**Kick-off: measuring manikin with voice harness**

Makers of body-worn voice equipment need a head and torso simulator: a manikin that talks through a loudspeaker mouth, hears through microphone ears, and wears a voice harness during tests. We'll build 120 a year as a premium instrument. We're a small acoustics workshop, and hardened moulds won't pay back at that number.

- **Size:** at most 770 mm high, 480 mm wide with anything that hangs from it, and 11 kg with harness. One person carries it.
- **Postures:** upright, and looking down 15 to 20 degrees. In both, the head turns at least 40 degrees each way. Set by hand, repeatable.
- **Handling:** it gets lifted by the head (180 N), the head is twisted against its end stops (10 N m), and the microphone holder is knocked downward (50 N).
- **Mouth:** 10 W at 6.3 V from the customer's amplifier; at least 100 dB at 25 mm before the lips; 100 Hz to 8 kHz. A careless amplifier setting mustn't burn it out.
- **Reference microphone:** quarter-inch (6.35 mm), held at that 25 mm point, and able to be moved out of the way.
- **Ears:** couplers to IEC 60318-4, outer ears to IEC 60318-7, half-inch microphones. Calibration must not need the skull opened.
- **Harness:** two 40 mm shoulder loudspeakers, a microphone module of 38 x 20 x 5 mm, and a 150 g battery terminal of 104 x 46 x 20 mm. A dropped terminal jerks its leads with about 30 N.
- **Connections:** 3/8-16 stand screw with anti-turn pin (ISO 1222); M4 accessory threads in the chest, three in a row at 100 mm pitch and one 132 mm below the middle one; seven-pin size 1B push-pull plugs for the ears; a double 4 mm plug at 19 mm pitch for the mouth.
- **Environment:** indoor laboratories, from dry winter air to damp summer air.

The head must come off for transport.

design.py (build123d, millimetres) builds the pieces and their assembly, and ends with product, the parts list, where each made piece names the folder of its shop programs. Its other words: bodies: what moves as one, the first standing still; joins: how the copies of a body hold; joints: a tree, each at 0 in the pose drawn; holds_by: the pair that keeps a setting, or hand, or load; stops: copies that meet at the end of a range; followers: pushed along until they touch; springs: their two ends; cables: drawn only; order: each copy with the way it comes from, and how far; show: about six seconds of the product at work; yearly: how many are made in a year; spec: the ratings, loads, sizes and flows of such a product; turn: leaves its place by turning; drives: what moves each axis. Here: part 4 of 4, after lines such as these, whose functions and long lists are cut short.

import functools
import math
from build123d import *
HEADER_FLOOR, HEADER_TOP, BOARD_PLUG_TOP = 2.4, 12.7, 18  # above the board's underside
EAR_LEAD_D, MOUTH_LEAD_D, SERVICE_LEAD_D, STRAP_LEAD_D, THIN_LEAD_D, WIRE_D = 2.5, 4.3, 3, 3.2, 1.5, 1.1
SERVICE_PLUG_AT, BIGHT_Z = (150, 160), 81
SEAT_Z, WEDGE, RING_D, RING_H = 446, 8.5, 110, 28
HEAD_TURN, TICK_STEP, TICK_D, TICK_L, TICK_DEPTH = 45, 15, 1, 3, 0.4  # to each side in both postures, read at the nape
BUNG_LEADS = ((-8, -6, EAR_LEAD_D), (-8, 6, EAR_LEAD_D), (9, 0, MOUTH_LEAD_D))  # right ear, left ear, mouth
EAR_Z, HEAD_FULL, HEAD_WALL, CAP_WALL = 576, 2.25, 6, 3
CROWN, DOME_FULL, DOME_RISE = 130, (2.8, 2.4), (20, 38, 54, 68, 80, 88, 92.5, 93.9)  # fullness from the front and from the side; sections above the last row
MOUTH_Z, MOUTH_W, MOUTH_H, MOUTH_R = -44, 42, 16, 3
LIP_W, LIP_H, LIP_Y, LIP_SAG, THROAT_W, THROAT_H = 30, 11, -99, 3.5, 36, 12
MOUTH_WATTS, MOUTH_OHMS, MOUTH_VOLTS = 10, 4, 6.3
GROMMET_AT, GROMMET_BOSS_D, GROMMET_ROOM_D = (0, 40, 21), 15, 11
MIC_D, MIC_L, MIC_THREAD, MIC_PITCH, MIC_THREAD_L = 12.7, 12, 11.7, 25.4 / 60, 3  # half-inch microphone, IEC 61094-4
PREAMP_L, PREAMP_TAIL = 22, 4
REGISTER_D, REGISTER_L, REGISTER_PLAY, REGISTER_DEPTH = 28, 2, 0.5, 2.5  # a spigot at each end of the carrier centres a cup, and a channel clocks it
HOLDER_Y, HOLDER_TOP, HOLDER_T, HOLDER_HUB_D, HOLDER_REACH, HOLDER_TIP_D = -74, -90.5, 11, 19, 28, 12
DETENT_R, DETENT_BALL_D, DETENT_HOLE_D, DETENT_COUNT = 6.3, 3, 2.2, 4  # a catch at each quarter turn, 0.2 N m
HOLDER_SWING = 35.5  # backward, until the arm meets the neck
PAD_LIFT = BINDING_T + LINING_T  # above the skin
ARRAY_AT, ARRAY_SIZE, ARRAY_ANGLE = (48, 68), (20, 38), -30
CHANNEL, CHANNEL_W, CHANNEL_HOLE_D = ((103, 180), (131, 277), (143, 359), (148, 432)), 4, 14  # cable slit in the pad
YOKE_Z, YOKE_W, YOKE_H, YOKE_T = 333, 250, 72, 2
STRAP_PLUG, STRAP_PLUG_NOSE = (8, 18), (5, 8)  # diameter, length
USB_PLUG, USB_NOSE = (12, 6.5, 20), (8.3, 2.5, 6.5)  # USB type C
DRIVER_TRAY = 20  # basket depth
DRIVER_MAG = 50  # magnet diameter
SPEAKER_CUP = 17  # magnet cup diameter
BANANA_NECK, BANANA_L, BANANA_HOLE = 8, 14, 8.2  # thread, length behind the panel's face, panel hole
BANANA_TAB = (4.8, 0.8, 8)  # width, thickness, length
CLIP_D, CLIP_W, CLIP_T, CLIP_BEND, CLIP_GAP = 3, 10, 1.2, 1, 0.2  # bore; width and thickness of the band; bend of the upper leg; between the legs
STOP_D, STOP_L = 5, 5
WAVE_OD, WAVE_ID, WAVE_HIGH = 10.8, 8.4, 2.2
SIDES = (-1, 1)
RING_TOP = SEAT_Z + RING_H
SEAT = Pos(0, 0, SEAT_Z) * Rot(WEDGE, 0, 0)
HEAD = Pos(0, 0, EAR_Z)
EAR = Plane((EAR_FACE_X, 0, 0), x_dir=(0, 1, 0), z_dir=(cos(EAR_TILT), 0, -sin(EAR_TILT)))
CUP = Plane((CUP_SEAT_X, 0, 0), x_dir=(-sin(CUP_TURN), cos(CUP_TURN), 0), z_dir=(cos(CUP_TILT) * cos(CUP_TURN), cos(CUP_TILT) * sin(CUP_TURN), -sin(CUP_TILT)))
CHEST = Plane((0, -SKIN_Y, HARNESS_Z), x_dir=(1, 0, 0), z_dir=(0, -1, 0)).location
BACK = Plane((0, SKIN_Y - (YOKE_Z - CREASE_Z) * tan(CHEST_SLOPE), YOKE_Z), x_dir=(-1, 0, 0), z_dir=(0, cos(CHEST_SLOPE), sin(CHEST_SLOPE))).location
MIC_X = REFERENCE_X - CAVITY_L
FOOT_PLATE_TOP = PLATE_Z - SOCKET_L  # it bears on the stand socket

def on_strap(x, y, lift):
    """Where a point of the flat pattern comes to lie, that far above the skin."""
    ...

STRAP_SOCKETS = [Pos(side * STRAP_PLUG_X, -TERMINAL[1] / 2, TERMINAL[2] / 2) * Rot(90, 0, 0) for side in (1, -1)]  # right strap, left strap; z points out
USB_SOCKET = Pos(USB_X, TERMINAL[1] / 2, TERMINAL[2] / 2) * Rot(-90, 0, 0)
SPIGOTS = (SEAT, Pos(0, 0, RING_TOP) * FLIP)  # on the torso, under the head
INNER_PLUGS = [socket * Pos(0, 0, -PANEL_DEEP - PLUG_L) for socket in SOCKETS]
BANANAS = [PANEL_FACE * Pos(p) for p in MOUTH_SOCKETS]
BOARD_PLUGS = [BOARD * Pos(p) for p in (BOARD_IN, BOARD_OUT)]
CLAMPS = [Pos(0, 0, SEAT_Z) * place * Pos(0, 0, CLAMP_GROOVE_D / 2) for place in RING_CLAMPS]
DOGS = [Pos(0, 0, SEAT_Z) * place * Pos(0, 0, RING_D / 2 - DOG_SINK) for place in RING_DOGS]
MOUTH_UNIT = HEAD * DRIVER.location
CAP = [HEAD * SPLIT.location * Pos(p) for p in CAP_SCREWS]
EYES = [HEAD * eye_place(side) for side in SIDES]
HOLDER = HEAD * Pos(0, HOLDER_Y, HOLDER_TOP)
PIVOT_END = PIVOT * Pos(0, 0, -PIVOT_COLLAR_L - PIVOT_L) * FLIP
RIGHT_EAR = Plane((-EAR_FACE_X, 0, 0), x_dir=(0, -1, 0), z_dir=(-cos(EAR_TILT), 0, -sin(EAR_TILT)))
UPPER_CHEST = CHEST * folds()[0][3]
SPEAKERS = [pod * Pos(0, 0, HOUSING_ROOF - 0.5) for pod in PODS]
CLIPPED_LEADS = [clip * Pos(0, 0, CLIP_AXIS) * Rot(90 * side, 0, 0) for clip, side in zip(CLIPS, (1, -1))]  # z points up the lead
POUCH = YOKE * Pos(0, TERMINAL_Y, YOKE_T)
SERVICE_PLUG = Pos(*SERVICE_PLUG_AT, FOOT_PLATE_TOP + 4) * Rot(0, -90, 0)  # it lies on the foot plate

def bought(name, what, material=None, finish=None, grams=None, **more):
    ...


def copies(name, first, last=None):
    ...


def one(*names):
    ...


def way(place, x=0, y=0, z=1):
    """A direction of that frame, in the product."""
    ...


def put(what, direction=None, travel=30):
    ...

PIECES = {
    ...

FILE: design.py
    **bought("Cap screw M3x16", "ISO4762 M3x16"), **bought("Cap screw M4x12", "ISO4762 M4x12"),
    **bought("Button screw M3x6", "ISO7380 M3x6"), **bought("Pivot screw", "ISO7380 M3x20"),
    **bought("Button screw M4x10", "ISO7380 M4x10"), **bought("Button screw M5x12", "ISO7380 M5x12")}

POSTS = ("Foot post A-1", "Foot post B-2", "Foot post B-1", "Foot post A-2")  # in the order of the feet
SHELLS = one("Front shell", "Rear shell")
HANDS = ("Right", "Left")
DRIVER_PARTS = one("Driver frame", "Driver magnet", "Driver cone", "Driver terminals")
EYE_PARTS = [[f"Eye {part}-{k}" for part in ("back", "pupil")] for k in (1, 2)]
SPEAKER_PARTS = [[f"Speaker {part}-{k}" for part in ("basket", "cone", "rim", "terminals")] for k in (1, 2)]
CLAMP_PARTS = [[f"Clamp screw-{k}", f"Clamp tip-{k}"] for k in (1, 2, 3, 4)]
BANANA_PARTS = [[f"{colour} mouth socket-1", f"Mouth socket contact-{k}"] for k, colour in enumerate(("Black", "Red"), 1)]
BALLS = copies("Detent ball", 1, DETENT_COUNT)
HEAD_PARTS = [
    *one("Face shell", "Skull cap", "Skull gasket", "Mouth grille", "Spout gasket", "Spout damper", "Mouth funnel", "Driver damper", "Back chamber", "Chamber grommet", "Neck bung",
         "Neck block", "Mouth frame", "Left ear cup", "Right ear cup", "Wadding", "Ear carrier", "Left ear", "Right ear", "Holder pivot", "Wave spring", "Pivot washer", "Pivot screw"),
    *DRIVER_PARTS, *sum(EYE_PARTS, []), "Neck spigot-2", "Index pin-2", "Index pin-3", "Neck seal-2",
    *(c for name in ("Coupler", "Coupler seal", "Microphone", "Preamplifier", "Canal extension", "Coupler keeper", "Driver gasket", "Cap screw M4x16") for c in copies(name, 1, 2)),
    *copies("Insert M3", 1, 4), *copies("Short insert M3", 5, 11), *copies("Insert M4", 5, 10), *copies("Button screw M3x6", 9, 10),
    *copies("Cap screw M3x10", 1, 4), *copies("Cap screw M3x12", 1, 4), *copies("Cap screw M3x16", 1, 4), *copies("Cap screw M4x12", 5, 8)]

HEAT_SET = {"Front shell-1": copies("Short insert M4", 1, 4), "Rear shell-1": copies("Short insert M4", 5, 8),
            "Base rail-1": copies("Insert M5", 1, 3), "Base rail-2": copies("Insert M5", 4, 6),
            "Shoulder block-1": copies("Insert M4", 1, 4), "Back chamber-1": copies("Insert M3", 1, 4),
            "Neck block-1": copies("Insert M4", 5, 8), "Mouth frame-1": copies("Insert M4", 9, 10), "Face shell-1": copies("Short insert M3", 5, 9),
            "Right ear cup-1": copies("Short insert M3", 10), "Left ear cup-1": copies("Short insert M3", 11),
            **{post: copies("Short insert M3", k) for k, post in enumerate(POSTS, 1)}}
JOINS = [
    *([insert, host, "press"] for host, held in HEAT_SET.items() for insert in held),  # knurled inserts, melted in
    *([f"Ear plug-{k}", f"Ear socket-{k}", "press"] for k in (1, 2)),  # held by their push-pull latches
    *([f"Board plug-{k}", "Protection board-1", "press"] for k in (1, 2)),  # latched in their sockets
    *([plug, "Voice terminal-1", "press"] for plug in ("Strap plug-1", "Strap plug-2", "Terminal plug-1")),
    *([standoff, "Connector panel-1", "press"] for standoff in copies("Standoff", 1, 4)),
    *([ball, "Holder arm-1", "glue"] for ball in BALLS),
    ["Neck bung-1", "Neck spigot-2", "press"], ["Mouth grille-1", "Mouth frame-1", "glue"], ["Index pin-3", "Neck block-1", "press"],
    [*SHELLS, "glue"], *([piece, shell, "glue"] for shell in SHELLS for piece in ("Lap strip-1", "Lap strip-2", "Shoulder block-1")),
    *([f"{piece}-{k}", shell, "glue"] for k, shell in enumerate(SHELLS, 1) for piece in ("Base rail", "Foot post A", "Foot post B")),
    ["Damping mat-1", "Front shell-1", "glue"], ["Damping foam-1", "Damping mat-1", "glue"],
    ["Rear damping mat-1", "Rear shell-1", "glue"], ["Rear damping foam-1", "Rear damping mat-1", "glue"],
    *([f"{a}-{k}", f"{b}-{k}", how] for k in (1, 2) for a, b, how in (("Index pin", "Neck spigot", "press"), ("Speaker rim", "Speaker housing", "glue"))),
    *([piece, "Face shell-1", "glue"] for piece in ("Eye back-2", *one("Eye back", "Mouth frame", "Neck block", "Left ear cup", "Right ear cup"))),
    ["Spout gasket-1", "Mouth funnel-1", "glue"], ["Driver gasket-1", "Mouth funnel-1", "glue"], ["Driver gasket-2", "Back chamber-1", "glue"], ["Wadding-1", "Back chamber-1", "glue"],
    ["Driver damper-1", "Mouth funnel-1", "glue"],
    *([f"{side} ear cup-1", "Ear carrier-1", "glue"] for side in HANDS),  # the adhesive seals the screwed joint
    *([f"{side} ear-1", f"{side} ear cup-1", "snap"] for side in HANDS),
    *(join for k, side in enumerate(HANDS, 1) for join in (
        [f"{side} pad-1", f"{side} lining-1", "glue"], [f"{side} facing-1", f"{side} pad-1", "glue"], ["Chest panel-1", f"{side} pad-1", "glue"],
        *([piece, f"{side} binding-1", "sew"] for piece in one(f"{side} lining", f"{side} facing", "Chest panel", "Back yoke")),
        [f"Buckle loop-{k}", f"{side} binding-1", "sew"], [f"Buckle socket-{k}", f"Buckle loop-{k}", "sew"],  # the loop is stitched shut, tight round the bar
        [f"{side} pod cover-1", f"{side} facing-1", "sew"], *([f"{piece}-{k}", f"{side} facing-1", "glue"] for piece in ("Speaker housing", "Pod cushion")),
        *([f"{side} binding-1", shell, "rests"] for shell in SHELLS))),
    ["Cloth pocket-1", "Left facing-1", "sew"], ["Mesh pocket-1", "Right facing-1", "sew"], ["Chest patch-1", "Chest panel-1", "sew"],
    ["Microphone array-1", "Right facing-1", "glue"], ["Terminal pouch-1", "Back yoke-1", "sew"], ["Voice terminal-1", "Terminal pouch-1", "rests"]]

FRONT, REAR, ABOVE, BELOW = (0, -1, 0), (0, 1, 0), (0, 0, 1), (0, 0, -1)
OUT_OF_CHEST = way(UPPER_CHEST)


def neck_screws(k):
    """A retaining screw, which takes thread lock and stays, and a clamp screw."""
    return put(copies("Retaining screw", k + 1), way(DOGS[k])), put(CLAMP_PARTS[k], way(CLAMPS[k]))


def out_of_rebate(side, travel):
    return [travel * side * CUP.z_dir.X, travel * CUP.z_dir.Y, travel * CUP.z_dir.Z]


ORDER = [
    put(one("Front shell")),
    put(copies("Short insert M4", 1, 4), FRONT, 15),
    put(one("Damping mat"), REAR, 100), put(one("Damping foam"), REAR, 100),
    *({"group": f"rail {k}", "steps": [put(copies("Base rail", k)), put(copies("Insert M5", 3 * k - 2, 3 * k), BELOW, 15)]} for k in (1, 2)),
    put(["@rail 1"], REAR, 100),
    put(copies("Lap strip", 1, 2), REAR, 40),
    {"group": "shoulder block", "steps": [put(one("Shoulder block")), put(copies("Insert M4", 1, 4), way(SEAT), 15)]},
    put(["@shoulder block"], REAR, 100),
    {"group": "back", "steps": [
        put(one("Rear shell")), put(copies("Short insert M4", 5, 8), REAR, 15),
        put(one("Rear damping mat"), FRONT, 100), put(one("Rear damping foam"), FRONT, 100), put(["@rail 2"], FRONT, 100)]},
    put(["@back"], REAR, 100),
    put(list(POSTS), BELOW), put(copies("Short insert M3", 1, 4), BELOW, 10),
    *(put([f"Rubber foot-{k}", f"Foot washer-{k}"], BELOW, 15) for k in (1, 2, 3, 4)),
    put(copies("Button screw M3x6", 1, 4), BELOW, 15),
    {"group": "base", "steps": [put(one("Base plate")), put(one("Stand socket"), BELOW), put(copies("Cap screw M4x12", 9, 12), ABOVE, 15)]},
    put(["@base"], BELOW, 40), put(copies("Button screw M5x12", 1, 6), BELOW, 20),
    {"group": "foot plate", "steps": [
        put(one("Foot plate")), *(put([f"Rubber foot-{k}", f"Foot washer-{k}"], BELOW, 15) for k in (5, 6, 7, 8)),
        put(copies("Button screw M3x6", 11, 14), BELOW, 15)]},
    put(["@foot plate"], BELOW, 40), put(one("Foot plate screw"), BELOW),
    {"group": "panel", "steps": [
        put(one("Connector panel")), put(copies("Standoff", 1, 4), REAR, 15),
        put(copies("Ear socket", 1, 2), REAR, 40), put(copies("Ear socket nut", 1, 2), FRONT, 40),
        *(put(parts, REAR) for parts in BANANA_PARTS), put(copies("Mouth socket nut", 1, 2), FRONT),
        put(one("Protection board"), FRONT), put(copies("Button screw M3x6", 5, 8), FRONT, 15), put(copies("Ear plug", 1, 2) + copies("Board plug", 1, 2), FRONT, 20)]},
    *({"group": f"spigot {k}", "steps": [put(copies("Neck spigot", k)), put(copies("Index pin", k), way(place), 15), put(copies("Neck seal", k), way(place), 15)]}
      for k, place in enumerate(SPIGOTS, 1)),
    put(["@spigot 1"], way(SEAT)), put(copies("Cap screw M4x12", 1, 4), way(SEAT), 25),
    put(one("Neck ring"), way(SEAT)), *(step for k in (0, 1) for step in neck_screws(k)),
    *({"group": f"speaker {k}", "steps": [put(copies("Speaker housing", k)), put(parts, way(UPPER_CHEST, z=-1), 15)]} for k, parts in enumerate(SPEAKER_PARTS, 1)),
    {"group": "harness", "steps": [
        put(one("Left lining")), put(one("Right lining"), (-1, 0, 0)),
        *(put(one(piece), ABOVE, 150) for piece in ("Left pad", "Right pad")), put(one("Microphone array"), FRONT),
        *(put(one(piece), ABOVE, 150) for piece in ("Left facing", "Right facing")), put(one("Chest panel"), FRONT),
        *({"put": one(f"{side} binding"), "in_place": "wound"} for side in HANDS),  # fed through the sewing machine's folder, round the edge
        *(put(one(piece), FRONT) for piece in ("Chest patch", "Cloth pocket", "Mesh pocket")), put(copies("Buckle socket", 1, 2), OUT_OF_CHEST),
        {"put": copies("Buckle loop", 1, 2), "in_place": "threaded"},
        put(["@speaker 1"], OUT_OF_CHEST), put(["@speaker 2"], OUT_OF_CHEST), put(copies("Pod cushion", 1, 2), OUT_OF_CHEST),
        put(one("Left pod cover", "Right pod cover"), OUT_OF_CHEST), put(one("Back yoke"), way(BACK)), put(one("Terminal pouch"), way(BACK)),
        put(copies("Lead clip", 1, 2), way(BACK, z=-1), 15), put(copies("Rivet washer", 1, 2), way(BACK), 15), put(copies("Clip rivet", 1, 2), way(BACK, z=-1), 15),
        put(copies("Lead stop", 1, 2), way(BACK, z=-1), 15),
        put(one("Voice terminal"), way(BACK, 0, 1, 0), 50), put(copies("Strap plug", 1, 2), way(BACK, 0, -1, 0), 15), put(one("Terminal plug"), way(BACK, 0, 1, 0), 15)]},
    put(["@harness"], ABOVE, 300),
    {"group": "funnel", "steps": [put(one("Mouth funnel")), put(one("Driver damper"), way(MOUTH_UNIT, z=-1), 15)]},
    {"group": "mouth unit", "steps": [
        put(one("Back chamber")), put(copies("Insert M3", 1, 4), way(MOUTH_UNIT), 15), put(one("Chamber grommet"), BELOW, 15),
        {"put": one("Wadding"), "path": [[0, -50, 0], way(MOUTH_UNIT, z=90)]},
        put(["Driver gasket-2"], way(MOUTH_UNIT)), put(DRIVER_PARTS, way(MOUTH_UNIT), 50), put(["Driver gasket-1"], way(MOUTH_UNIT)),
        put(["@funnel"], way(MOUTH_UNIT)), put(copies("Cap screw M3x16", 1, 4), way(MOUTH_UNIT), 25), put(one("Spout gasket"), FRONT, 10)]},
    *({"group": f"coupler {k}", "steps": [
        put(copies("Coupler", k)), put(copies("Microphone", k), (-side, 0, 0), 20),
        put(copies("Preamplifier", k), (-side, 0, 0), 15), put(copies("Canal extension", k), (side, 0, 0), 15)]} for k, side in enumerate(SIDES, 1)),
    *({"group": f"cup {k}", "steps": [put(one(f"{hand} ear cup")), put(copies("Short insert M3", 9 + k), (side, 0, 0), 20)]} for k, (hand, side) in enumerate(zip(HANDS, SIDES), 1)),
    {"group": "carrier", "steps": [
        put(one("Ear carrier")), *(put(copies("Coupler seal", k), (side, 0, 0), 10) for k, side in enumerate(SIDES, 1)),
        put(["@cup 2"], (1, 0, 0), 10), put(copies("Cap screw M3x12", 3, 4), (1, 0, 0), 40)]},
    {"group": "mouth frame", "steps": [
        put(one("Mouth frame")), put(copies("Insert M4", 9, 10), REAR, 15), put(one("Mouth grille"), REAR, 15), put(one("Spout damper"), REAR, 15)]},
    {"group": "neck block", "steps": [put(one("Neck block")), put(copies("Insert M4", 5, 8), BELOW, 15)]},
    {"group": "holder", "steps": [put(one("Holder arm")), put(BALLS, ABOVE, 10)]},
    {"group": "head", "steps": [
        put(one("Face shell")), put(copies("Short insert M3", 9), BELOW), put(copies("Short insert M3", 5, 8), way(CAP[0]), 15),
        {"put": ["@mouth frame"], "path": [[0, 60, 0], [0, 0, 60], [0, 110, 0]]}, put(["@neck block"], BELOW), put(["Index pin-3"], REAR, 20),
        {"put": ["@mouth unit"], "path": [[0, 72, 0], [0, 28, 32], [0, 100, 0]]}, put(copies("Cap screw M4x16", 1, 2), REAR, 140),
        # Both rebates and both ends of the carrier are buttered. The left cup goes in with the carrier on it, and the right cup is screwed to the carrier while the adhesive is still wet.
        {"put": ["@carrier"], "path": [out_of_rebate(1, 20), [110, 0, 0]]},
        {"put": ["@cup 1"], "path": [[-REGISTER_L / 2, 0, 0], out_of_rebate(-1, 40)]}, put(copies("Cap screw M3x12", 1, 2), (-1, 0, 0), 40),
        *(step for k, side in enumerate(SIDES, 1) for step in (
            put([f"@coupler {k}"], (side, 0, 0), 75), put(copies("Coupler keeper", k), (side, 0, 0)), put(copies("Button screw M3x6", 8 + k), (side, 0, 0)))),
        put(["@spigot 2"], BELOW), put(copies("Cap screw M4x12", 5, 8), BELOW, 25), put(one("Neck bung"), BELOW),
        put(one("Skull gasket"), way(CAP[0]), 100), put(one("Skull cap"), way(CAP[0]), 80), put(copies("Cap screw M3x10", 1, 4), way(CAP[0]), 50),
        put(one("Left ear"), way(EAR.location)), put(one("Right ear"), way(RIGHT_EAR.location)),
        *(put(parts, way(place), 10) for parts, place in zip(EYE_PARTS, EYES)),
        put(one("Holder pivot"), BELOW), put(["@holder"], BELOW), *(put(one(piece), BELOW) for piece in ("Wave spring", "Pivot washer", "Pivot screw"))]},  # the pivot screw takes thread lock
    put(["@head"], ABOVE, 40), *(step for k in (2, 3) for step in neck_screws(k)),
    put(["@panel"], REAR, 90), put(copies("Button screw M4x10", 1, 4), REAR, 20),  # the head's three leads hang out of the window, and are plugged in first
    put(one("Service plug"), ABOVE, 20)]


def lead(d, finish, *points):
    return {"d": d, "finish": finish, "through": [[body, list(at), list(Vector(heading).normalized())] for body, at, heading in points]}


def down_the_torso(k, end, lane):
    """Through the bung and the neck; then a bight, at that y, that takes the twist and lets the panel out for unplugging; then back into a plug."""
    x, y, _ = BUNG_LEADS[k]
    side, near = math.copysign(1, x), abs(x) + 4
    turn = (abs(end.X) - near) / 2
    return [("head", (x, y, RING_TOP + 30), BELOW), ("head", (x, y, RING_TOP - 5), BELOW), ("torso", (x, y + 8, SEAT_Z - 60), BELOW),
            ("torso", (side * near, lane, BIGHT_Z), BELOW), ("torso", (side * (near + turn), lane, BIGHT_Z - turn), (side, 0, 0)), ("torso", (end.X, lane, BIGHT_Z), ABOVE),
            ("torso", (end.X, lane + 22, end.Z), REAR), ("torso", end, REAR)]


def ear_lead(k, side):
    """From the preamplifier to its plug behind the panel; the loop in the skull lets the ear simulator be drawn out."""
    tail = MIC_X - MIC_L - PREAMP_L
    beside = tail - 3 * EAR_LEAD_D - 0.2
    return lead(EAR_LEAD_D, "#3a3a3c rubber", ("head", (side * tail, 0, EAR_Z), (-side, 0, 0)), ("head", (side * beside, tail - beside, EAR_Z), REAR),
                ("head", (side * 14, 58, EAR_Z), REAR), ("head", (side * 15, 72, EAR_Z - 14), BELOW), ("head", (side * 14, 58, EAR_Z - 28), FRONT),
                *down_the_torso(k, INNER_PLUGS[k].position, -30 + 16 * k))


def on(place, at, heading):
    """A point of a lead on the torso, given in that frame."""
    return ("torso", (place * Pos(*at)).position, way(place, *heading))


def along_slit(side, beside, lift):
    """Points of a lead in the slit of a pad, that far beside its middle and above the skin; the sheath begins at the last, inside the strap."""
    legs = [(Vector(a) + Vector(beside, 0), Vector(b) - Vector(a)) for a, b in zip(CHANNEL, CHANNEL[1:])]
    marks = [(a + leg * (k / 6), leg) for a, leg in legs for k in range(6)][1:-1]

    def spot(p):
        x, y, z = on_strap(p.X, p.Y, lift)
        return Vector(side * x, y, z)
    return [("torso", spot(p), spot(p + leg * 0.005) - spot(p)) for p, leg in marks]


def strap_wire(d, finish, side, beside, lift, *start):
    return lead(d, finish, *start, *along_slit(side, beside, lift)[:-1], along_slit(side, beside, WIRE_LIFT)[-1])


def strap_lead(side, clipped, socket):
    """Out of the strap, through its crimped stop and the clip on the yoke, which take any pull, and up into its plug under the terminal."""
    return lead(STRAP_LEAD_D, "black rubber", along_slit(side, 0, WIRE_LIFT)[-1], *(on(clipped, (0, 0, z), BELOW) for z in (CLIP_W / 2 + STOP_L, -CLIP_W / 2)),
                on(BACK, (-side * 73, -YOKE_H / 2 - 4, WIRE_LIFT + 1), (side * 0.4, -1, 0.1)),
                on(BACK, (-side * 55, -YOKE_H / 2 - 24, 12), (side, 0, 0.4)), on(POUCH * socket, (0, 0, STRAP_PLUG[1]), BELOW))


TAGS = [(MOUTH_UNIT * Pos(3 * side, -DRIVER_MAG / 2 - 7, -DRIVER_TRAY - 1.5)).position for side in SIDES]
SHEATH_END = (TAGS[0] + TAGS[1]) / 2 + Vector(0, 16, 0)
ARRAY_OUT, ARRAY_LIFT, WIRE_LIFT = (-0.44, 0.9, 0), PAD_LIFT + 1.4, PAD_LIFT + 3.2
POLES = ("black rubber", "red rubber")
# Supplies: the mouth takes 6.3 V, 1.6 A from an outside amplifier, whose mute is the stop:
# red 4 mm socket, board input, fuse, cut-out relay, board output, neck, driver, and back by the lead's second core to the black socket.
# Each ear takes 28 V, 1 mA and 200 V of polarisation from an outside analyser: panel socket, inner plug, neck, preamplifier, microphone.
# The harness runs on its terminal's battery, by a plug for each strap: two wires to each loudspeaker (2.8 V, 0.35 A) and a lead to the microphone array (3.3 V, 10 mA). It has a 5 V service lead.
CABLES = [
    *(ear_lead(k, side) for k, side in enumerate(SIDES)),
    *(lead(THIN_LEAD_D, finish, ("head", tag, REAR), ("head", SHEATH_END + Vector(0.8 * side, 0, 0), REAR)) for side, tag, finish in zip(SIDES, TAGS, POLES)),
    lead(MOUTH_LEAD_D, "#5a2c20 rubber", ("head", SHEATH_END, REAR), ("head", (HEAD * Pos(GROMMET_AT) * Pos(0, 0, 5)).position, BELOW),
         ("head", (HEAD * Pos(GROMMET_AT) * Pos(0, 0, -4)).position, BELOW), ("head", (0, GROMMET_AT[1], EAR_Z - 10), (0, -0.2, -1)),
         *down_the_torso(2, (BOARD_PLUGS[1] * Pos(0, 0, BOARD_PLUG_TOP)).position, 0)),
    *(lead(THIN_LEAD_D, finish, on(socket, (0, 0, -BANANA_L - BANANA_TAB[2]), BELOW), on(BOARD_PLUGS[0], (-13, 5 * side, BOARD_PLUG_TOP + 12), (1, -0.3 * side, 0)),
           on(BOARD_PLUGS[0], (0, 2 * side, BOARD_PLUG_TOP), BELOW)) for side, socket, finish in zip(SIDES, BANANAS, POLES)),
    *(strap_wire(WIRE_D, finish, side, 0.7 * pole, WIRE_LIFT, on(place, (side * pole * SPEAKER_CUP / 10, -12.4, -4.3), (0, 0.6, -1)))
      for side, place in zip(SIDES, SPEAKERS) for pole, finish in zip(SIDES, POLES)),
    strap_wire(THIN_LEAD_D, "black rubber", -1, 0, ARRAY_LIFT, on(CHEST, (-ARRAY_AT[0] - 8.5, ARRAY_AT[1] + 17.3, ARRAY_LIFT), ARRAY_OUT),
               on(UPPER_CHEST, (-67.3, 107.2, ARRAY_LIFT), ARRAY_OUT), on(UPPER_CHEST, (-97.5, 168.8, ARRAY_LIFT), ARRAY_OUT)),
    *(strap_lead(*ends) for ends in zip(SIDES, CLIPPED_LEADS, STRAP_SOCKETS)),
    # The service lead lies across the left strap and hangs down beside the torso.
    lead(SERVICE_LEAD_D, "black rubber", on(POUCH * USB_SOCKET, (0, 0, USB_PLUG[2]), ABOVE), on(BACK, (-40, 66, 16), (-1, 0, -0.2)),
         on(BACK, (-100, 56, 10), (-1, -0.1, 0)), on(BACK, (-165, 53, 9.5), (-1, 0, -0.1)), ("torso", (200, 58, 384), (1, -0.5, -0.5)), ("torso", (213, 55, 346), (0.2, 0, -1)),
         ("torso", (226, 60, 291), (0, 0.1, -1)), ("torso", (216, 76, 236), (-0.3, 0.4, -1)), ("torso", (192, 112, 131), (-0.1, 0.2, -1)),
         ("torso", (186, 128, 35), (0, 0.4, -1)), ("torso", (176, 152, FOOT_PLATE_TOP + 4), (-0.8, 0.8, 0)), ("torso", SERVICE_PLUG.position, way(SERVICE_PLUG)))]

HEAD_RANGE, HOLDER_RANGE = [-180 - HEAD_TURN, HEAD_TURN], [-180 - HOLDER_SWING, HOLDER_SWING]
product = {
    "name": "Acoustic head and torso simulator with voice harness",
    "yearly": 120,
    "pieces": PIECES,
    "bodies": {"torso": SHELLS, "ring": ["Neck ring-1", *sum(CLAMP_PARTS, []), *copies("Retaining screw", 1, 4)], "head": HEAD_PARTS, "holder": one("Holder arm") + BALLS},
    "joins": JOINS,
    # The clamp screws only lock the turning. The retaining screws hold head, ring and torso together however slack the clamps are, and the clamps' key doesn't fit them.
    # The head lifts off once its three leads are unplugged behind the connector panel, and its two clamp screws and two retaining screws are backed out by four turns.
    # Ring at 0: head upright. Ring at 180 and head at -180: the head faces front again, pitched 17 degrees forward. From both it turns to either side.
    # The holder is parked at 0 and catches at -90, where it aims at the mouth reference point.
    "joints": [
        {"name": "pitch ring", "type": "hinge", "on": "torso", "moves": "ring", "at": [0, 0, SEAT_Z], "axis": way(SEAT), "range": [0, 180], "holds_by": ["Clamp tip-1", "Neck spigot-1"]},
        {"name": "head swivel", "type": "hinge", "on": "ring", "moves": "head", "at": [0, 0, RING_TOP], "axis": list(ABOVE), "range": HEAD_RANGE, "holds_by": ["Clamp tip-3", "Neck spigot-2"]},
        {"name": "holder swing", "type": "turn-slide", "on": "head", "moves": "holder", "at": list(HOLDER.position), "axis": list(ABOVE),
         "range": {"turn": HOLDER_RANGE, "slide": [-0.6, 0]}, "holds_by": ["Detent ball-1", "Holder pivot-1"]}],
    "followers": [{"joint": "holder swing.slide", "between": ["Detent ball-1", "Holder pivot-1"], "toward": 1}],
    "springs": [{"copy": "Wave spring-1", "from": ["head", list(PIVOT_END.position)], "to": ["holder", list((PIVOT_END * Pos(0, 0, -WAVE_HIGH)).position)]}],
    "stops": [*({"joint": "pitch ring", "at": at, "between": ["Neck ring-1", "Index pin-1"]} for at in (0, 180)),
              *({"joint": "head swivel", "at": at, "between": ["Index pin-2", "Neck ring-1"]} for at in HEAD_RANGE),
              *({"joint": "holder swing.turn", "at": at, "between": ["Holder arm-1", "Face shell-1"]} for at in HOLDER_RANGE)],
    "drives": [],  # every axis is set by hand
    "cables": CABLES,
    "order": ORDER,
    "show": [{"move": {"holder swing.turn": -90}, "seconds": 0.8},
             {"move": {"head swivel": 30}, "seconds": 0.6},
             {"move": {"head swivel": -30}, "seconds": 0.9},
             {"move": {"pitch ring": 180, "head swivel": -180}, "seconds": 1.8},
             {"move": {"head swivel": -210}, "seconds": 0.6},
             {"move": {"pitch ring": 0, "head swivel": 0, "holder swing.turn": 0}, "seconds": 1.8}],
    "spec": {"grams": 9000 + 400 + 1340,  # the manikin, an estimate for the harness, and the foot plate
             "size": [410, None, 706], "volts": MOUTH_VOLTS, "watts": MOUTH_WATTS,
             "flows": [{"of": "air", "bar": 0.005, "in": list(MOUTH_UNIT.position), "out": [0, LIP_Y + 2, EAR_Z + MOUTH_Z], "bore": 2.5}],  # from the cone to the lips
             "loads": [{"joint": "head swivel", "newton_metres": 10}, {"joint": "pitch ring", "newton_metres": 10},  # two hands against the stops
                       {"on": "Face shell-1", "newtons": 180, "way": list(ABOVE), "at": [0, 0, EAR_Z + CROWN]},  # lifted by the head, at 1.7 times its weight
                       {"on": "Holder arm-1", "newtons": 50, "way": list(BELOW), "at": list((HOLDER * Pos(HOLDER_REACH - 8, 0, -3)).position)}]}}
